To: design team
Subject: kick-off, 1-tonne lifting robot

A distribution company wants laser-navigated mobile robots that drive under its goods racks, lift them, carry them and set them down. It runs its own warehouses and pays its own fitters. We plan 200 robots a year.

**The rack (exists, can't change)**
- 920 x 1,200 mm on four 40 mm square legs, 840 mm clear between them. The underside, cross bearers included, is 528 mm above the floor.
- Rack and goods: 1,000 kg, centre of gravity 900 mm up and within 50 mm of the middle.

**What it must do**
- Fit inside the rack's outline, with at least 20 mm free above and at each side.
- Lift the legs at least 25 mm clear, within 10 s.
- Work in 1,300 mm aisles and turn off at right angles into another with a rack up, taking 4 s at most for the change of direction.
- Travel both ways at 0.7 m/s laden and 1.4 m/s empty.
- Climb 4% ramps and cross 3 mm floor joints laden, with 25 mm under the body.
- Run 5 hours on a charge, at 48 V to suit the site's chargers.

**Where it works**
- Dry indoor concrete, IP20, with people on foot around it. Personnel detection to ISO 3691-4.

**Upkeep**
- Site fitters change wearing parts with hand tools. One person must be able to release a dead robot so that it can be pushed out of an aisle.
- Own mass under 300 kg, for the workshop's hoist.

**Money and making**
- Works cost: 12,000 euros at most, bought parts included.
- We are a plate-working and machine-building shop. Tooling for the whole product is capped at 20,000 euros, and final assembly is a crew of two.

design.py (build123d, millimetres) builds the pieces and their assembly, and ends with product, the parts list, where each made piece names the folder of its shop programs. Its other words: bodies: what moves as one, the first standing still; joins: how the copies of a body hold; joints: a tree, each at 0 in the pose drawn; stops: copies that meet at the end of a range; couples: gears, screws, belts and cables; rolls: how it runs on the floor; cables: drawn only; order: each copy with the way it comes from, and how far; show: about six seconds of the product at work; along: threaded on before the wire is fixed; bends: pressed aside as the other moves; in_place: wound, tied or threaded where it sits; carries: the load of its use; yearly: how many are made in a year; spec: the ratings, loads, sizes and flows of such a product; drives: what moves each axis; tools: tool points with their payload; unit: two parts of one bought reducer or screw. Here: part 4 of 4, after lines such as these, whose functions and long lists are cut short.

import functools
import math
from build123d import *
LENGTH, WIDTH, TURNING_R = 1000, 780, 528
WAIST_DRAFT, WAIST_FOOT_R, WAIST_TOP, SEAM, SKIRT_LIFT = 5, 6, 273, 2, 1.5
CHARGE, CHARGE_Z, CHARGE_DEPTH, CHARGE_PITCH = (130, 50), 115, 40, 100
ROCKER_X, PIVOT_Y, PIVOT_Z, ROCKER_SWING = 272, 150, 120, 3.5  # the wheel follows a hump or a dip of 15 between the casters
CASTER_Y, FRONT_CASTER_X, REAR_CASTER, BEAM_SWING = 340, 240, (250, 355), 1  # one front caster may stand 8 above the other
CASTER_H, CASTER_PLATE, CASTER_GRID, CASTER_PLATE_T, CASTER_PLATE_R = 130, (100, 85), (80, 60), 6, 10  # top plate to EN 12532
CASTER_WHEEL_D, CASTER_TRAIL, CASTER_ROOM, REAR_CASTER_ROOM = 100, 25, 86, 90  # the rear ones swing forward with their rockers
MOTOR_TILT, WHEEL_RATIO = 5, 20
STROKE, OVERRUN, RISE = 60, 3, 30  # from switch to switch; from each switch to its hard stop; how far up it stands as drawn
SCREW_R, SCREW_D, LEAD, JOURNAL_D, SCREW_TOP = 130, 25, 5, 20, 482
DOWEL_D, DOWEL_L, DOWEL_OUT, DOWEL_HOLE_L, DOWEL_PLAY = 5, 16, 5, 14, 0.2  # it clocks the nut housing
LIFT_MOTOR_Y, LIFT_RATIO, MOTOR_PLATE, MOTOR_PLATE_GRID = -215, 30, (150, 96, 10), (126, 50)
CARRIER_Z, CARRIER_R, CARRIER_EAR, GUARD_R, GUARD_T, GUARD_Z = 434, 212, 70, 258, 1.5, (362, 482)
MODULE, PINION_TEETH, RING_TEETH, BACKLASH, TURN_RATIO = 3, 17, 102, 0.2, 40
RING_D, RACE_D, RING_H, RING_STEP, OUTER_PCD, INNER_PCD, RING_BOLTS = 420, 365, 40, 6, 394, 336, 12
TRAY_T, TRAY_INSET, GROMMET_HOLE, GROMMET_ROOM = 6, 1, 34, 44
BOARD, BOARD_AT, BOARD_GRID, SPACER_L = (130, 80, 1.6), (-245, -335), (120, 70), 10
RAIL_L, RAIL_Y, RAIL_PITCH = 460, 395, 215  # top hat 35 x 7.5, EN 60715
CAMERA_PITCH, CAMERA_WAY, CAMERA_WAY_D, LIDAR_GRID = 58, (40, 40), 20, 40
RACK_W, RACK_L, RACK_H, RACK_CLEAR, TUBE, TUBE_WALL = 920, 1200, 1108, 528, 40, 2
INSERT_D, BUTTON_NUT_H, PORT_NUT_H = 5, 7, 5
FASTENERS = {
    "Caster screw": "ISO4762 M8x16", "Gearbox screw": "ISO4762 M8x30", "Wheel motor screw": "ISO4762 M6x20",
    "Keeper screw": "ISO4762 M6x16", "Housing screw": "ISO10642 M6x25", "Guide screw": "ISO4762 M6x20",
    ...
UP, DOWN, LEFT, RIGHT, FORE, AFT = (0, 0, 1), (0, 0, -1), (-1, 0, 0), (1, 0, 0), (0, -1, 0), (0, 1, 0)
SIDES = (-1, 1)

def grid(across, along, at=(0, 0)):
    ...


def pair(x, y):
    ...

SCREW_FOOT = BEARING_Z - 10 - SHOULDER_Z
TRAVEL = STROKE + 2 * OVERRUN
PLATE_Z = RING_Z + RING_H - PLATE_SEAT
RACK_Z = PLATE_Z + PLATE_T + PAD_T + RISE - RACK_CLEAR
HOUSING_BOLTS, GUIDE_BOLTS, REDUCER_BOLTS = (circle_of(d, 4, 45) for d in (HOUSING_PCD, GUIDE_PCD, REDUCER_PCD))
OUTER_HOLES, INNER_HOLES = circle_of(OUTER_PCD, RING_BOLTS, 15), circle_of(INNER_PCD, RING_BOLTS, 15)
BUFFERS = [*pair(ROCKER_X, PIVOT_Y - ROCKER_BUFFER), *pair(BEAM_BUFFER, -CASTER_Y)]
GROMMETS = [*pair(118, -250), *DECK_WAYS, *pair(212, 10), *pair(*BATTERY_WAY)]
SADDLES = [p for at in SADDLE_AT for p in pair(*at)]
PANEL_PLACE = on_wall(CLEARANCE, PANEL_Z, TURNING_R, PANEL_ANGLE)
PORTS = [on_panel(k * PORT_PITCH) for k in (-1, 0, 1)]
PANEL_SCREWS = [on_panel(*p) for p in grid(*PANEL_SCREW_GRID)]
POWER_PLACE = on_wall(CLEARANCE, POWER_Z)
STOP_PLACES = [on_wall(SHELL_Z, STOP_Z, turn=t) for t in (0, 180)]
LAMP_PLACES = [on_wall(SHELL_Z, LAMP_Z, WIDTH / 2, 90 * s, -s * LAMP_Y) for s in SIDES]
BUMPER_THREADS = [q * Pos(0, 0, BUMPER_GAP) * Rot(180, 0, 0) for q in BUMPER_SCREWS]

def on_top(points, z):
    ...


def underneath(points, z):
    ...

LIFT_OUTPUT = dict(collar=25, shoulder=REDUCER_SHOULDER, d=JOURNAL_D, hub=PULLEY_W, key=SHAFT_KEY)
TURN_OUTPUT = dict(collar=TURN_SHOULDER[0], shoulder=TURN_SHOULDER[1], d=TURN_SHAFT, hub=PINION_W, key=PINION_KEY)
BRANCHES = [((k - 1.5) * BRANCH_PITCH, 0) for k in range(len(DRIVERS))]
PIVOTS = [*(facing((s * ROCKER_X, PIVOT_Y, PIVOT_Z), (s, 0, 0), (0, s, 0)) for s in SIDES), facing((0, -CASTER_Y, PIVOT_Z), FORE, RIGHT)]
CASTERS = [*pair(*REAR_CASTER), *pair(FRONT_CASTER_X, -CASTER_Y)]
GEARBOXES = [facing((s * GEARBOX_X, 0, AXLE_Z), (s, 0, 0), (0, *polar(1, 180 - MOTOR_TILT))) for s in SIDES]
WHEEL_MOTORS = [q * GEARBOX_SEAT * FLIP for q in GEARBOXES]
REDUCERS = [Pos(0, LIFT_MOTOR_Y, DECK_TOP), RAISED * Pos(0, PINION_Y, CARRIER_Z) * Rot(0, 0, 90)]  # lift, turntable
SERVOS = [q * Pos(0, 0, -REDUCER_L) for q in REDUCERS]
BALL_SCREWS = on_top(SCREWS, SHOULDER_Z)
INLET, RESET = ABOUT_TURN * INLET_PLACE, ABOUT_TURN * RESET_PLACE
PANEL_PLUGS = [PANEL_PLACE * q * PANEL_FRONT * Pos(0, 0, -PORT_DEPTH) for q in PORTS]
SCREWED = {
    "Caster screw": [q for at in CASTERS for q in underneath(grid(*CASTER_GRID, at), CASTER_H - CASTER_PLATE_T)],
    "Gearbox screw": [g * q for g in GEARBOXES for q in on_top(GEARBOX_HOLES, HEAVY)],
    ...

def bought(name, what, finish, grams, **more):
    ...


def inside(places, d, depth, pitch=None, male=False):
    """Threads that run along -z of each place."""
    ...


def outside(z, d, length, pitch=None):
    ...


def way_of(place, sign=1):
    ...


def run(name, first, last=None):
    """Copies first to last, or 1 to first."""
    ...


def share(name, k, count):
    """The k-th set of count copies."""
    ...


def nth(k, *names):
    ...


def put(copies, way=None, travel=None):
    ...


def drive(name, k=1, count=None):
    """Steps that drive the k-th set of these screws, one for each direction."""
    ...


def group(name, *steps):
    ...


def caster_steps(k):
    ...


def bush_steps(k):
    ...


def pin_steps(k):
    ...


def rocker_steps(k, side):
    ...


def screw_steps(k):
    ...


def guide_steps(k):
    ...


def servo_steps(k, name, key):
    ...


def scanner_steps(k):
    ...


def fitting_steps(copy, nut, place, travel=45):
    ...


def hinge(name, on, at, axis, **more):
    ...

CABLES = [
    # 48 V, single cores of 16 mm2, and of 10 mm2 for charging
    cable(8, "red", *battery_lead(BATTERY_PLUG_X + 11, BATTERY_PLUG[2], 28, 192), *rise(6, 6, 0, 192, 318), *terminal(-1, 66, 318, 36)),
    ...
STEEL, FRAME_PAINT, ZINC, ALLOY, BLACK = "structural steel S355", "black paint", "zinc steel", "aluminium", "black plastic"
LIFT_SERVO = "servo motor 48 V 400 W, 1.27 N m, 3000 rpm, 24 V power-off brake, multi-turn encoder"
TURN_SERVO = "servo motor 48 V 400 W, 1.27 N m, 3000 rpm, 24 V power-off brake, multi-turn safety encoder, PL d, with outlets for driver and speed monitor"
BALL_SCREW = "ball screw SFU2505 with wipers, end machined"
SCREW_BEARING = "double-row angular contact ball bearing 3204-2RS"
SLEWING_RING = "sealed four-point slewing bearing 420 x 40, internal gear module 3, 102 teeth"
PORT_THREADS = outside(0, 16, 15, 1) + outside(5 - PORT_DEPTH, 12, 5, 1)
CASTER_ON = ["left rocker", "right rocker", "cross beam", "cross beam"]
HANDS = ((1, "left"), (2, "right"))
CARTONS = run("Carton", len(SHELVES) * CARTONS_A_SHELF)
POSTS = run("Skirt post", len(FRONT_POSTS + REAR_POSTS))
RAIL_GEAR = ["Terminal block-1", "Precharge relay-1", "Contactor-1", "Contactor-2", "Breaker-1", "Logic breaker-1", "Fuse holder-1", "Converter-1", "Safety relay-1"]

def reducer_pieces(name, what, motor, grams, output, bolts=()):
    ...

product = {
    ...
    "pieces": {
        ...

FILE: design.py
        **bought("Screw locknut", "locknut KM4 M20x1, self-locking", "steel", 20, threads=inside([Pos(0, 0, 6)], JOURNAL_D, 6, 1)),
        **bought("Ball screw", BALL_SCREW, "steel", 720, threads=outside(SCREW_FOOT + 11, JOURNAL_D, 11, 1)), **bought("Ball nut", BALL_SCREW, "steel", 390),
        **bought("Bearing outer ring", SCREW_BEARING, "steel", 100), **bought("Bearing inner ring", SCREW_BEARING, "steel", 60),
        **bought("Pulley", "timing pulley HTD 40-5M-25, flanged, bore 20 H7 with keyway", "blackened steel", 610),
        **bought("Belt", "timing belt HTD 1025-5M-25", "black rubber", 95, material="rubber"),
        **reducer_pieces("Lift", f"planetary reducer size 80, {LIFT_RATIO}:1, sealed", LIFT_SERVO, 2100, LIFT_OUTPUT, REDUCER_BOLTS),
        **reducer_pieces("Turn", f"planetary reducer size 90, {TURN_RATIO}:1, 110 N m, taper roller output for 5.5 kN radial, sealed", TURN_SERVO, 2900, TURN_OUTPUT),
        **bought("Slewing ring", SLEWING_RING, "blackened steel", 8400),
        **bought("Geared ring", SLEWING_RING, "steel", 7900, threads=inside(on_top(INNER_HOLES, RING_H), 10, 20)),
        **bought("Proximity switch", "inductive safety proximity switch M12, PL d, 24 V, two pulsed outputs, 2 mm range", "chrome", 25, threads=outside(0, 12, 40, 1)),
        **bought("Switch nut", "sensor nut M12x1", "chrome", 4, threads=inside([Pos(0, 0, 4)], 12, 4, 1)),
        **bought("Code camera", "code-reading camera with ring light, 24 V 3 W", BLACK, 110),
        **bought("Battery", "LiFePO4 battery pack 48 V 40 Ah, 80 A and 170 A for 10 s, steel case, with fuse, BMS protection, thermistors, CAN, remote on switch, and two charging inputs that wake the BMS", "#27405f paint", 22000),
        **bought("Release battery", "LiFePO4 buffer battery 24 V 1.5 Ah with charger, fuse, BMS protection and thermistor", "#27405f paint", 450),
        **bought("Brake chopper", "brake chopper 58 V with its resistor and thermal cut-out, 1.5 kW for 2 s", ALLOY, 400),
        **bought("Charging contacts", "charging contact block, two poles, 60 V 60 A", "copper", 380, threads=inside(underneath(pair(CHARGE_PITCH / 2, 0), 0), 5, 10)),
        **bought("Charging socket", "panel socket 22 mm for a hand charger, two poles, keyed, 60 V 16 A", BLACK, 30, threads=outside(0, 22, 15, 1)),
        **bought("Lidar", "2D safety lidar, 270 degrees, 24 V 4 W, Ethernet, two stop outputs and field-select inputs", BLACK, 300,
                 threads=inside(underneath(grid(LIDAR_GRID, LIDAR_GRID), 0), 4, 9)),
        **bought("Bumper strip", "safety contact edge 40 x 40 x 850 on its aluminium rail, bent to order, two channels", "black rubber", 750,
                 threads=inside(BUMPER_THREADS, 4, 8)),
        **bought("Service socket", "RJ45 panel socket M16", BLACK, 12, threads=PORT_THREADS),
        **bought("Brake release button", "latching push button 16 mm, 24 V 3 A", "#8b8d90 paint", 14, threads=PORT_THREADS),

        **bought("Key switch", "key switch 16 mm, two positions, two poles, 24 V 2 A", BLACK, 18, threads=PORT_THREADS),
        **bought("Port nut", "panel nut M16x1", "chrome", 3, threads=inside([Pos(0, 0, PORT_NUT_H)], 16, PORT_NUT_H, 1)),
        **bought("Panel plug", "angled M12 plug with coupling nut, moulded on its leads", BLACK, 14, threads=inside([Pos(0, 0, 4.5)], 12, 5, 1)),
        **bought("Power button", "lit latching push button 22 mm, two poles, 24 V 3 A", "#d9a29c plastic", 35, threads=outside(0, 22, 15, 1)),
        **bought("Stop button", "emergency stop button 22 mm, 30 mm head, latching, two NC contacts, 24 V 3 A", "#c8102e plastic", 45, threads=outside(0, 22, 16, 1)),
        **bought("Reset button", "flush push button 22 mm, blue, spring return, one NO contact, 24 V 3 A", "#1f5fae plastic", 30, threads=outside(0, 22, 15, 1)),
        **bought("Status lamp", "LED indicator 22 mm, three colours, 24 V 0.5 W", "#3fae5a plastic", 18, threads=outside(0, 22, 15, 1)),
        **bought("Button nut", "panel nut M22x1", BLACK, 3, threads=inside([Pos(0, 0, BUTTON_NUT_H)], 22, BUTTON_NUT_H, 1)),
        **bought("Grommet", "open rubber grommet for a 34 mm hole", "black rubber", 5, material="rubber"),
        **bought("Deck grommet", "open rubber grommet for a 20 mm hole", "black rubber", 4, material="rubber"),
        **bought("Cable saddle", "screw-down nylon cable saddle 30 x 64 with its tie", BLACK, 6),
        **bought("Servo driver", "servo driver 48 V, 25 A rated, 60 A peak, CANopen, 24 V logic supply, brake output, two-channel safe torque off", "#2b2d30 paint", 520),
        **bought("Controller", "navigation controller with inertial unit, Wi-Fi, CAN and I/O, 24 V 20 W", ALLOY, 1200),
        **bought("Board spacer", "hexagon spacer M3 x 10, male and female", "brass", 2, threads=outside(0, 3, TRAY_T) + inside([Pos(0, 0, SPACER_L)], 3, 7)),
        **bought("Speaker", "speaker 8 ohm 5 W", BLACK, 110), **bought("Antenna", "Wi-Fi antenna 2.4 and 5 GHz", BLACK, 60),
        **bought("Rail", "top hat rail EN 60715 35 x 7.5 x 460", ZINC, 160, material="galvanised steel DX51D"),
        **bought("Terminal block", "two-pole distribution block 125 A with four fused ways and rail clip", "grey plastic", 330),
        **bought("Branch fuse", "maxi blade fuse 58 V 25 A", "white plastic", 6),
        **bought("Precharge relay", "precharge relay 60 V with its resistor of 22 ohm, coil 24 V, with rail clip", "grey plastic", 130),
        **bought("Contactor", "DC contactor 60 V 125 A with mirror contact, coil 24 V 5 W, with rail clip", "#e2e2dc plastic", 520),
        **bought("Breaker", "DC circuit breaker 80 A, lockable, with rail clip", "white plastic", 170),
        **bought("Logic breaker", "DC circuit breaker 6 A with rail clip", "white plastic", 110),
        **bought("Fuse holder", "fuse holder with 100 A DC fuse and rail clip", "white plastic", 130),
        **bought("Converter", "isolated DC converter 48 V to 24 V 150 W with rail clip", ALLOY, 600),
        **bought("Safety relay", "configurable safety relay PL e, 24 V 8 W: two-channel inputs, monitored and delayed outputs, speed and position monitor for three safety encoders, with rail clip", "yellow plastic", 520),
        "Hatch insert": {"bought": "INSERT M4x4"}, "Panel nut": {"bought": "ISO4032 M3"}, "Lidar nut": {"bought": "ISO4032 M6"},
        "Dowel": {"bought": f"ISO2338 {DOWEL_D}x{DOWEL_L}"},
        **{name: {"bought": what} for name, what in FASTENERS.items()},
        "Shell screw": {"bought": FASTENERS["Shell screw"], "finish": "blackened steel"},
        "Skirt screw": {"bought": FASTENERS["Skirt screw"], "finish": ZINC}, "Panel screw": {"bought": FASTENERS["Panel screw"], "finish": ZINC}},
    "bodies": {
        "frame": ["Base plate-1"],
        **{f"{hand} rocker": [*nth(k, "Rocker", "Pivot boss", "Caster pad", "Caster plate", "Wheel gearbox", "Wheel motor"), *share("Pivot bush", k, 2),
                              *share("Caster screw", k, 4), *share("Gearbox screw", k, 6), *share("Wheel motor screw", k, 4)] for k, hand in HANDS},
        **{f"{hand} wheel": nth(k, "Wheel shaft", "Wheel key", "Wheel hub", "Tyre", "Wheel locknut") for k, hand in HANDS},
        **{f"{hand} rotor": nth(k, "Wheel rotor", "Wheel gearbox input") for k, hand in HANDS},
        "cross beam": ["Cross beam-1", "Pivot boss-3", *share("Pivot bush", 3, 2), *run("Caster pad", 3, 4), *run("Caster plate", 3, 4), *run("Caster screw", 9, 16)],
        **{f"swivel {k}": [f"Caster fork-{k}"] for k in (1, 2, 3, 4)},
        **{f"caster {k}": [f"Caster wheels-{k}"] for k in (1, 2, 3, 4)},
        **{f"screw {k}": nth(k, "Ball screw", "Pulley", "Shaft key", "Pulley spacer", "Bearing inner ring", "Screw locknut") for k in (1, 2, 3)},
        "lift pulley": ["Lift reducer shaft-1", "Pulley-4", "Shaft key-4", "Shaft washer-1", "Shaft screw-1"],
        "lift rotor": ["Lift rotor-1", "Lift reducer input-1"],
        "lift": ["Carrier-1", "Guard-1", "Slewing ring-1", "Turn reducer-1", "Turn motor-1", "Proximity switch-3", "Switch nut-3",
                 *(c for name in ("Ball nut", "Nut housing", "Dowel", "Guide post", "Stop collar") for c in run(name, 3)), *run("Shaft washer", 3, 5), *run("Servo screw", 5, 8),
                 *(c for name in ("Ball nut screw", "Carrier screw", "Guide post screw", "Collar screw", "Turn reducer screw", "Ring screw", "Guard screw")
                   for c in run(name, len(SCREWED[name])))],
        "pinion": ["Turn reducer shaft-1", "Pinion-1", "Pinion key-1", "Shaft washer-2", "Shaft screw-2"],
        "turn rotor": ["Turn rotor-1", "Turn reducer input-1"],
        "turntable": ["Geared ring-1", "Load plate-1", "Grip pad-1", "Camera window-1", *run("Load plate screw", RING_BOLTS), "Rack-1", *CARTONS]},
    "joins": [
        # MIG fillet welds
        *([c, "Base plate-1", "weld"] for c in (*run("Side wall", 2), "Front bulkhead-1", "Rear bulkhead-1", *run("Outrigger", 2), *run("Cheek", 4), "Nose cheek-1", *run("Nose rib", 2))),
        *([c, "Deck-1", "weld"] for c in (*run("Side wall", 2), "Front bulkhead-1", "Rear bulkhead-1", *run("Outrigger", 2), "Tension lug-1")),
        *([f"Side wall-{k}", c, "weld"] for k in (1, 2) for c in ("Front bulkhead-1", "Rear bulkhead-1", f"Outrigger-{k}")),
        *([cheek, c, "weld"] for k in (1, 2) for cheek in share("Cheek", k, 2) for c in ("Rear bulkhead-1", f"Outrigger-{k}")),
        *([rib, c, "weld"] for rib in run("Nose rib", 2) for c in ("Front bulkhead-1", "Nose cheek-1")),
        *([stop, c, "weld"] for stop in run("Beam stop", 2) for c in ("Base plate-1", "Front bulkhead-1")),
        *([c, f"Rocker-{k}", "weld"] for k in (1, 2) for c in nth(k, "Pivot boss", "Caster pad")),
        *([c, "Cross beam-1", "weld"] for c in ("Pivot boss-3", "Caster pad-3", "Caster pad-4")),
        ["Rack-1", "Grip pad-1", "rests"], *([c, "Rack-1", "rests"] for c in CARTONS),
        *([c, f"Pivot boss-{k}", "press"] for k in (1, 2, 3) for c in share("Pivot bush", k, 2)),
        *([c, f"Guide housing-{k}", "press"] for k in (1, 2, 3) for c in share("Guide bush", k, 2)),
        *([f"Dowel-{k}", f"Nut housing-{k}", "press"] for k in (1, 2, 3)),
        *([f"Tyre-{k}", f"Wheel hub-{k}", "overmould"] for k in (1, 2)),
        *([c, "Rear shell-1", "press"] for c in run("Hatch insert", 4)),  # knurled inserts, melted in
        *([c, "Rail-1", "clamp"] for c in RAIL_GEAR), *([c, "Terminal block-1", "clamp"] for c in run("Branch fuse", len(BRANCHES))),
        ["Grip pad-1", "Load plate-1", "glue"], ["Camera window-1", "Load plate-1", "glue"],
        ["Floor pane-1", "Base plate-1", "glue"]],
    "joints": [
        # Rockers and cross beam are held by the floor under their wheels
        *(hinge(f"{hand} rocker", "frame", PIVOTS[k - 1].position, RIGHT, range=[-ROCKER_SWING, ROCKER_SWING], holds_by="load") for k, hand in HANDS),
        *(hinge(f"{hand} wheel", f"{hand} rocker", GEARBOXES[k - 1].position, RIGHT) for k, hand in HANDS),
        *(hinge(f"{hand} rotor", f"{hand} rocker", WHEEL_MOTORS[k - 1].position, way_of(WHEEL_MOTORS[k - 1])) for k, hand in HANDS),
        hinge("cross beam", "frame", PIVOTS[2].position, AFT, range=[-BEAM_SWING, BEAM_SWING], holds_by="load"),
        *(hinge(f"swivel {k + 1}", CASTER_ON[k], (x, y, CASTER_H - 14), UP) for k, (x, y) in enumerate(CASTERS)),
        *(hinge(f"caster {k + 1}", f"swivel {k + 1}", (x, y + CASTER_TRAIL, CASTER_WHEEL_D / 2), RIGHT) for k, (x, y) in enumerate(CASTERS)),
        {"name": "lift", "type": "slide", "on": "frame", "moves": "lift", "at": [0, 0, CARRIER_Z + RISE], "axis": UP, "range": [-RISE, TRAVEL - RISE]},
        *(hinge(f"screw {k + 1}", "frame", q.position, UP) for k, q in enumerate(BALL_SCREWS)),
        hinge("lift pulley", "frame", REDUCERS[0].position, UP), hinge("lift rotor", "frame", SERVOS[0].position, UP),
        hinge("turntable", "lift", (0, 0, PLATE_Z + RISE), UP),
        hinge("pinion", "lift", REDUCERS[1].position, UP), hinge("turn rotor", "lift", SERVOS[1].position, UP)],
    "stops": [
        {"joint": "lift", "at": -RISE, "between": ["Guide post-1", "Guide bush-1"]},
        {"joint": "lift", "at": TRAVEL - RISE, "between": ["Stop collar-1", "Guide bush-2"]},
        *({"joint": f"{hand} rocker", "at": s * ROCKER_SWING, "between": [f"Rocker-{k}", f"Outrigger-{k}" if s > 0 else "Rear bulkhead-1"]} for k, hand in HANDS for s in SIDES),
        *({"joint": "cross beam", "at": s * BEAM_SWING, "between": ["Cross beam-1", f"Beam stop-{1 + (s > 0)}"]} for s in SIDES)],
    "bends": [["Buffer-1", "Rocker-1"], ["Buffer-2", "Rocker-2"], ["Buffer-3", "Cross beam-1"], ["Buffer-4", "Cross beam-1"]],
    "couples": [
        *({"follows": f"{hand} rotor", "drive": f"{hand} wheel", "ratio": WHEEL_RATIO * SIDES[k - 1], "between": nth(k, "Wheel gearbox input", "Wheel shaft"), "unit": True} for k, hand in HANDS),
        *({"follows": f"screw {k}", "drive": "lift", "ratio": -360 / LEAD, "between": nth(k, "Ball screw", "Ball nut"), "unit": True} for k in (1, 2, 3)),
        {"follows": "lift pulley", "drive": "screw 2", "between": ["Pulley-4", "Pulley-2"], "belt": "Belt-1"},
        {"follows": "lift rotor", "drive": "lift pulley", "ratio": LIFT_RATIO, "between": ["Lift reducer input-1", "Lift reducer shaft-1"], "unit": True},
        {"follows": "pinion", "drive": "turntable", "ratio": RING_TEETH / PINION_TEETH, "between": ["Pinion-1", "Geared ring-1"]},
        {"follows": "turn rotor", "drive": "pinion", "ratio": TURN_RATIO, "between": ["Turn reducer input-1", "Turn reducer shaft-1"], "unit": True}],
    "drives": [
        # 2.4 N m x 20 x 0.92; 3,000 rpm / 20 is 1.57 m/s. With a rack up, the controller keeps to 0.8 m/s and 1 m/s2 (0.4 on a slope).
        *({"joint": f"{hand} wheel", "by": nth(k, "Wheel motor", "Wheel rotor"), "rated": 44, "peak": 130, "speed": 900, "brake": True} for k, hand in HANDS),
        # Motor and gearing give 38 kN; the driver limits this to what the belt bears. 2,700 rpm / 30 x 5 mm
        # The rated load pulls the steel-corded belt with 265 N; should the plate sink off its upper switch, the controller stops the travel.
        {"joint": "lift", "by": ["Lift motor-1", "Lift rotor-1"], "rated": 16000, "peak": 22000, "speed": 7.5, "brake": True},
        # 1.27 N m x 40 x 6 x 0.88; 2,400 rpm / 240
        {"joint": "turntable", "by": ["Turn motor-1", "Turn rotor-1"], "rated": 265, "peak": 600, "speed": 60, "brake": True}],
    "tools": [{"on": "Load plate-1", "at": [0, 0, RACK_Z + RACK_CLEAR], "payload_kg": 1000}],
    "rolls": {"along": FORE, "wheels": [*([f"{hand} wheel", f"Tyre-{k}"] for k, hand in HANDS), *([f"caster {k}", f"Caster wheels-{k}"] for k in (1, 2, 3, 4))]},
    "carries": [{"on": ["Grip pad-1"], "newtons": 9810}],
    "cables": CABLES,
    "order": [
        put("Base plate-1"), put(run("Side wall", 2), UP, 30), put(["Front bulkhead-1", "Rear bulkhead-1"], UP, 230), put(run("Outrigger", 2), UP, 230),
        put(run("Cheek", 4), UP, 150), put(run("Nose rib", 2) + run("Beam stop", 2), UP, 230), put("Nose cheek-1", FORE, 30), put("Deck-1", UP, 30), put("Tension lug-1", UP, 20),
        put(run("Buffer", len(BUFFERS)), UP, 130),
        *rocker_steps(1, -1), *rocker_steps(2, 1),
        group("beam", put("Cross beam-1"), put("Pivot boss-3", FORE, 50), put(run("Caster pad", 3, 4), DOWN, 20), *bush_steps(3), *caster_steps(3), *caster_steps(4)),
        put("@beam", UP, 280), *pin_steps(3),
        # The chassis hangs on the deck's eye bolts for the screws that go in from below.
        put(POSTS, UP, 30), *drive("Post screw"),
        put(run("Proximity switch", 2), RIGHT, 50), put(run("Switch nut", 2), LEFT, 25),
        put("Deck grommet-1", UP, 20), put("Code camera-1", UP, 20), put("Code camera-2", DOWN, 20), *drive("Camera screw"),
        put("Floor pane-1", UP, 20), put("Motor lid-1", DOWN, 10), *drive("Lid screw"),
        *(step for k in (1, 2, 3) for step in screw_steps(k) + guide_steps(k)),
        servo_steps(1, "Lift", "Shaft key-4"),
        group("lift drive", put("Motor plate-1"), put("@Lift gearmotor", DOWN, 50), *drive("Lift reducer screw"),
              put("Pulley-4", UP, 35), put("Shaft washer-1", UP, 10), *drive("Shaft screw", 1, 1)),
        # The nuts are levelled first: each is held with its dowel toward the middle, and its screw is turned until it sits on a gauge block.
        # A tooth of the belt is 0.125 of lift, so the three then stay within 0.07 of that height.
        # The closed belt is dropped over the nuts and laid on with the motor plate pushed in
        put("@lift drive", UP, 240), *drive("Motor plate screw"), {"put": ["Belt-1"], "in_place": "wound"}, *drive("Tension screw"),
        put("Battery-1", AFT, 440), *drive("Battery screw"),
        scanner_steps(1), put("@scanner 1", FORE, 60), *drive("Lidar bracket screw", 1, 2), scanner_steps(2),
        group("charger", put("Charge bracket-1"), put("Charging contacts-1", AFT, 20), *drive("Charge screw", 1, 2),
              put("@scanner 2", FORE, 20), *drive("Lidar bracket screw", 2, 2), put(run("Lidar nut", 2), AFT, 10)),
        put("@charger", AFT, 110), *drive("Charge screw", 2, 2),
        put(run("Lidar shield", 2), UP, 90), *drive("Shield screw"),
        group("nose", put("Front skirt-1"), *fitting_steps("Power button-1", "Button nut-1", POWER_PLACE), put("Service panel-1", way_of(PANEL_PLACE), 20), *drive("Panel screw"),
              *(put(f"Panel nut-{k + 1}", way_of(PANEL_PLACE * q, -1), 10) for k, q in enumerate(PANEL_SCREWS)),
              *(step for k, copy in enumerate(("Service socket-1", "Brake release button-1", "Key switch-1"))
                for step in fitting_steps(copy, f"Port nut-{k + 1}", PANEL_PLACE * PORTS[k], 25)),
              *(put(f"Panel plug-{k + 1}", way_of(q, -1), 10) for k, q in enumerate(PANEL_PLUGS))),
        group("tail", put("Rear skirt-1"), put("Bumper strip-1", AFT, 200), *drive("Bumper screw"), *fitting_steps("Charging socket-1", "Button nut-6", INLET)),
        group("electrics", put("Tray-1"), put(run("Grommet", len(GROMMETS)), UP, 15), put([*run("Nose bracket", 2), *run("Side bracket", 4)], UP, 20), *drive("Foot screw"),
              put([*run("Servo driver", 4), "Controller-1", "Release battery-1", "Brake chopper-1", "Speaker-1", "Antenna-1", "Rail-1",
                   *run("Cable saddle", len(SADDLES))], UP, 20), *drive("Unit screw"), *drive("Rail screw"),
              *(put(c, RIGHT, RAIL_L) for c in RAIL_GEAR), put(run("Branch fuse", len(BRANCHES)), UP, 15),
              put(run("Board spacer", 4), UP, 10), put("Interlock board-1", UP, 10), *drive("Board screw")),
        # The harness is plugged in while the lower bay is still open; the skirts then slide in under the tray, just above their posts, and are set down.
        put("@electrics", UP, 220), *drive("Tray screw"),
        *({"put": [half], "path": [[0, 0, SKIRT_LIFT], [0, s * LENGTH / 2, 0]]} for half, s in zip(("@nose", "@tail"), SIDES)), *drive("Skirt screw"),
        servo_steps(2, "Turn", "Pinion key-1"),
        # The lift's head comes off as one, for a change of belt.
        group("head", put("Carrier-1"), put("@Turn gearmotor", DOWN, 50), *drive("Turn reducer screw"), put("Pinion-1", UP, 35), put("Shaft washer-2", UP, 10),
              *drive("Shaft screw", 2, 1), put("Proximity switch-3", UP, 50), put("Switch nut-3", DOWN, 35),
              put(["Slewing ring-1", "Geared ring-1"], UP, 45), *drive("Ring screw")),
        put("@head", UP, 260), *drive("Carrier screw"), put(run("Shaft washer", 3, 5), UP, 10), *drive("Guide post screw"),
        put("Guard-1", UP, 130), *drive("Guard screw"),
        put("Load plate-1", UP, 20), *drive("Load plate screw"), put(["Grip pad-1", "Camera window-1"], UP, 10),
        group("front cover", put("Front shell-1"), *fitting_steps("Stop button-1", "Button nut-2", STOP_PLACES[0]),
              *(step for k in (1, 2) for step in fitting_steps(f"Status lamp-{k}", f"Button nut-{k + 3}", LAMP_PLACES[k - 1]))),
        group("rear cover", put("Rear shell-1"), put(run("Hatch insert", 4), UP, 10), *fitting_steps("Stop button-2", "Button nut-3", STOP_PLACES[1]),
              *fitting_steps("Reset button-1", "Button nut-7", RESET)),
        put("@front cover", FORE, 500), put("@rear cover", AFT, 500), *drive("Shell screw"), put("Hatch-1", UP, 10), *drive("Hatch screw"),
        put("Rack-1", UP, 40), put(CARTONS, UP, 40)],
    "show": [
        {"move": {"lift": OVERRUN + STROKE - RISE}, "seconds": 1}, {"move": {"roll": 600}, "seconds": 1.3}, {"move": {"turntable": 180}, "seconds": 1.8},
        {"move": {"roll": 0}, "seconds": 1.2}, {"move": {"lift": -RACK_Z}, "seconds": 1}],
    "spec": {
        "grams": 280000,
        "volts": 48, "run_hours": 5,
        "ip": 20}}  # at the top and sides; the underside, 30 above the floor, is open round wheels and casters
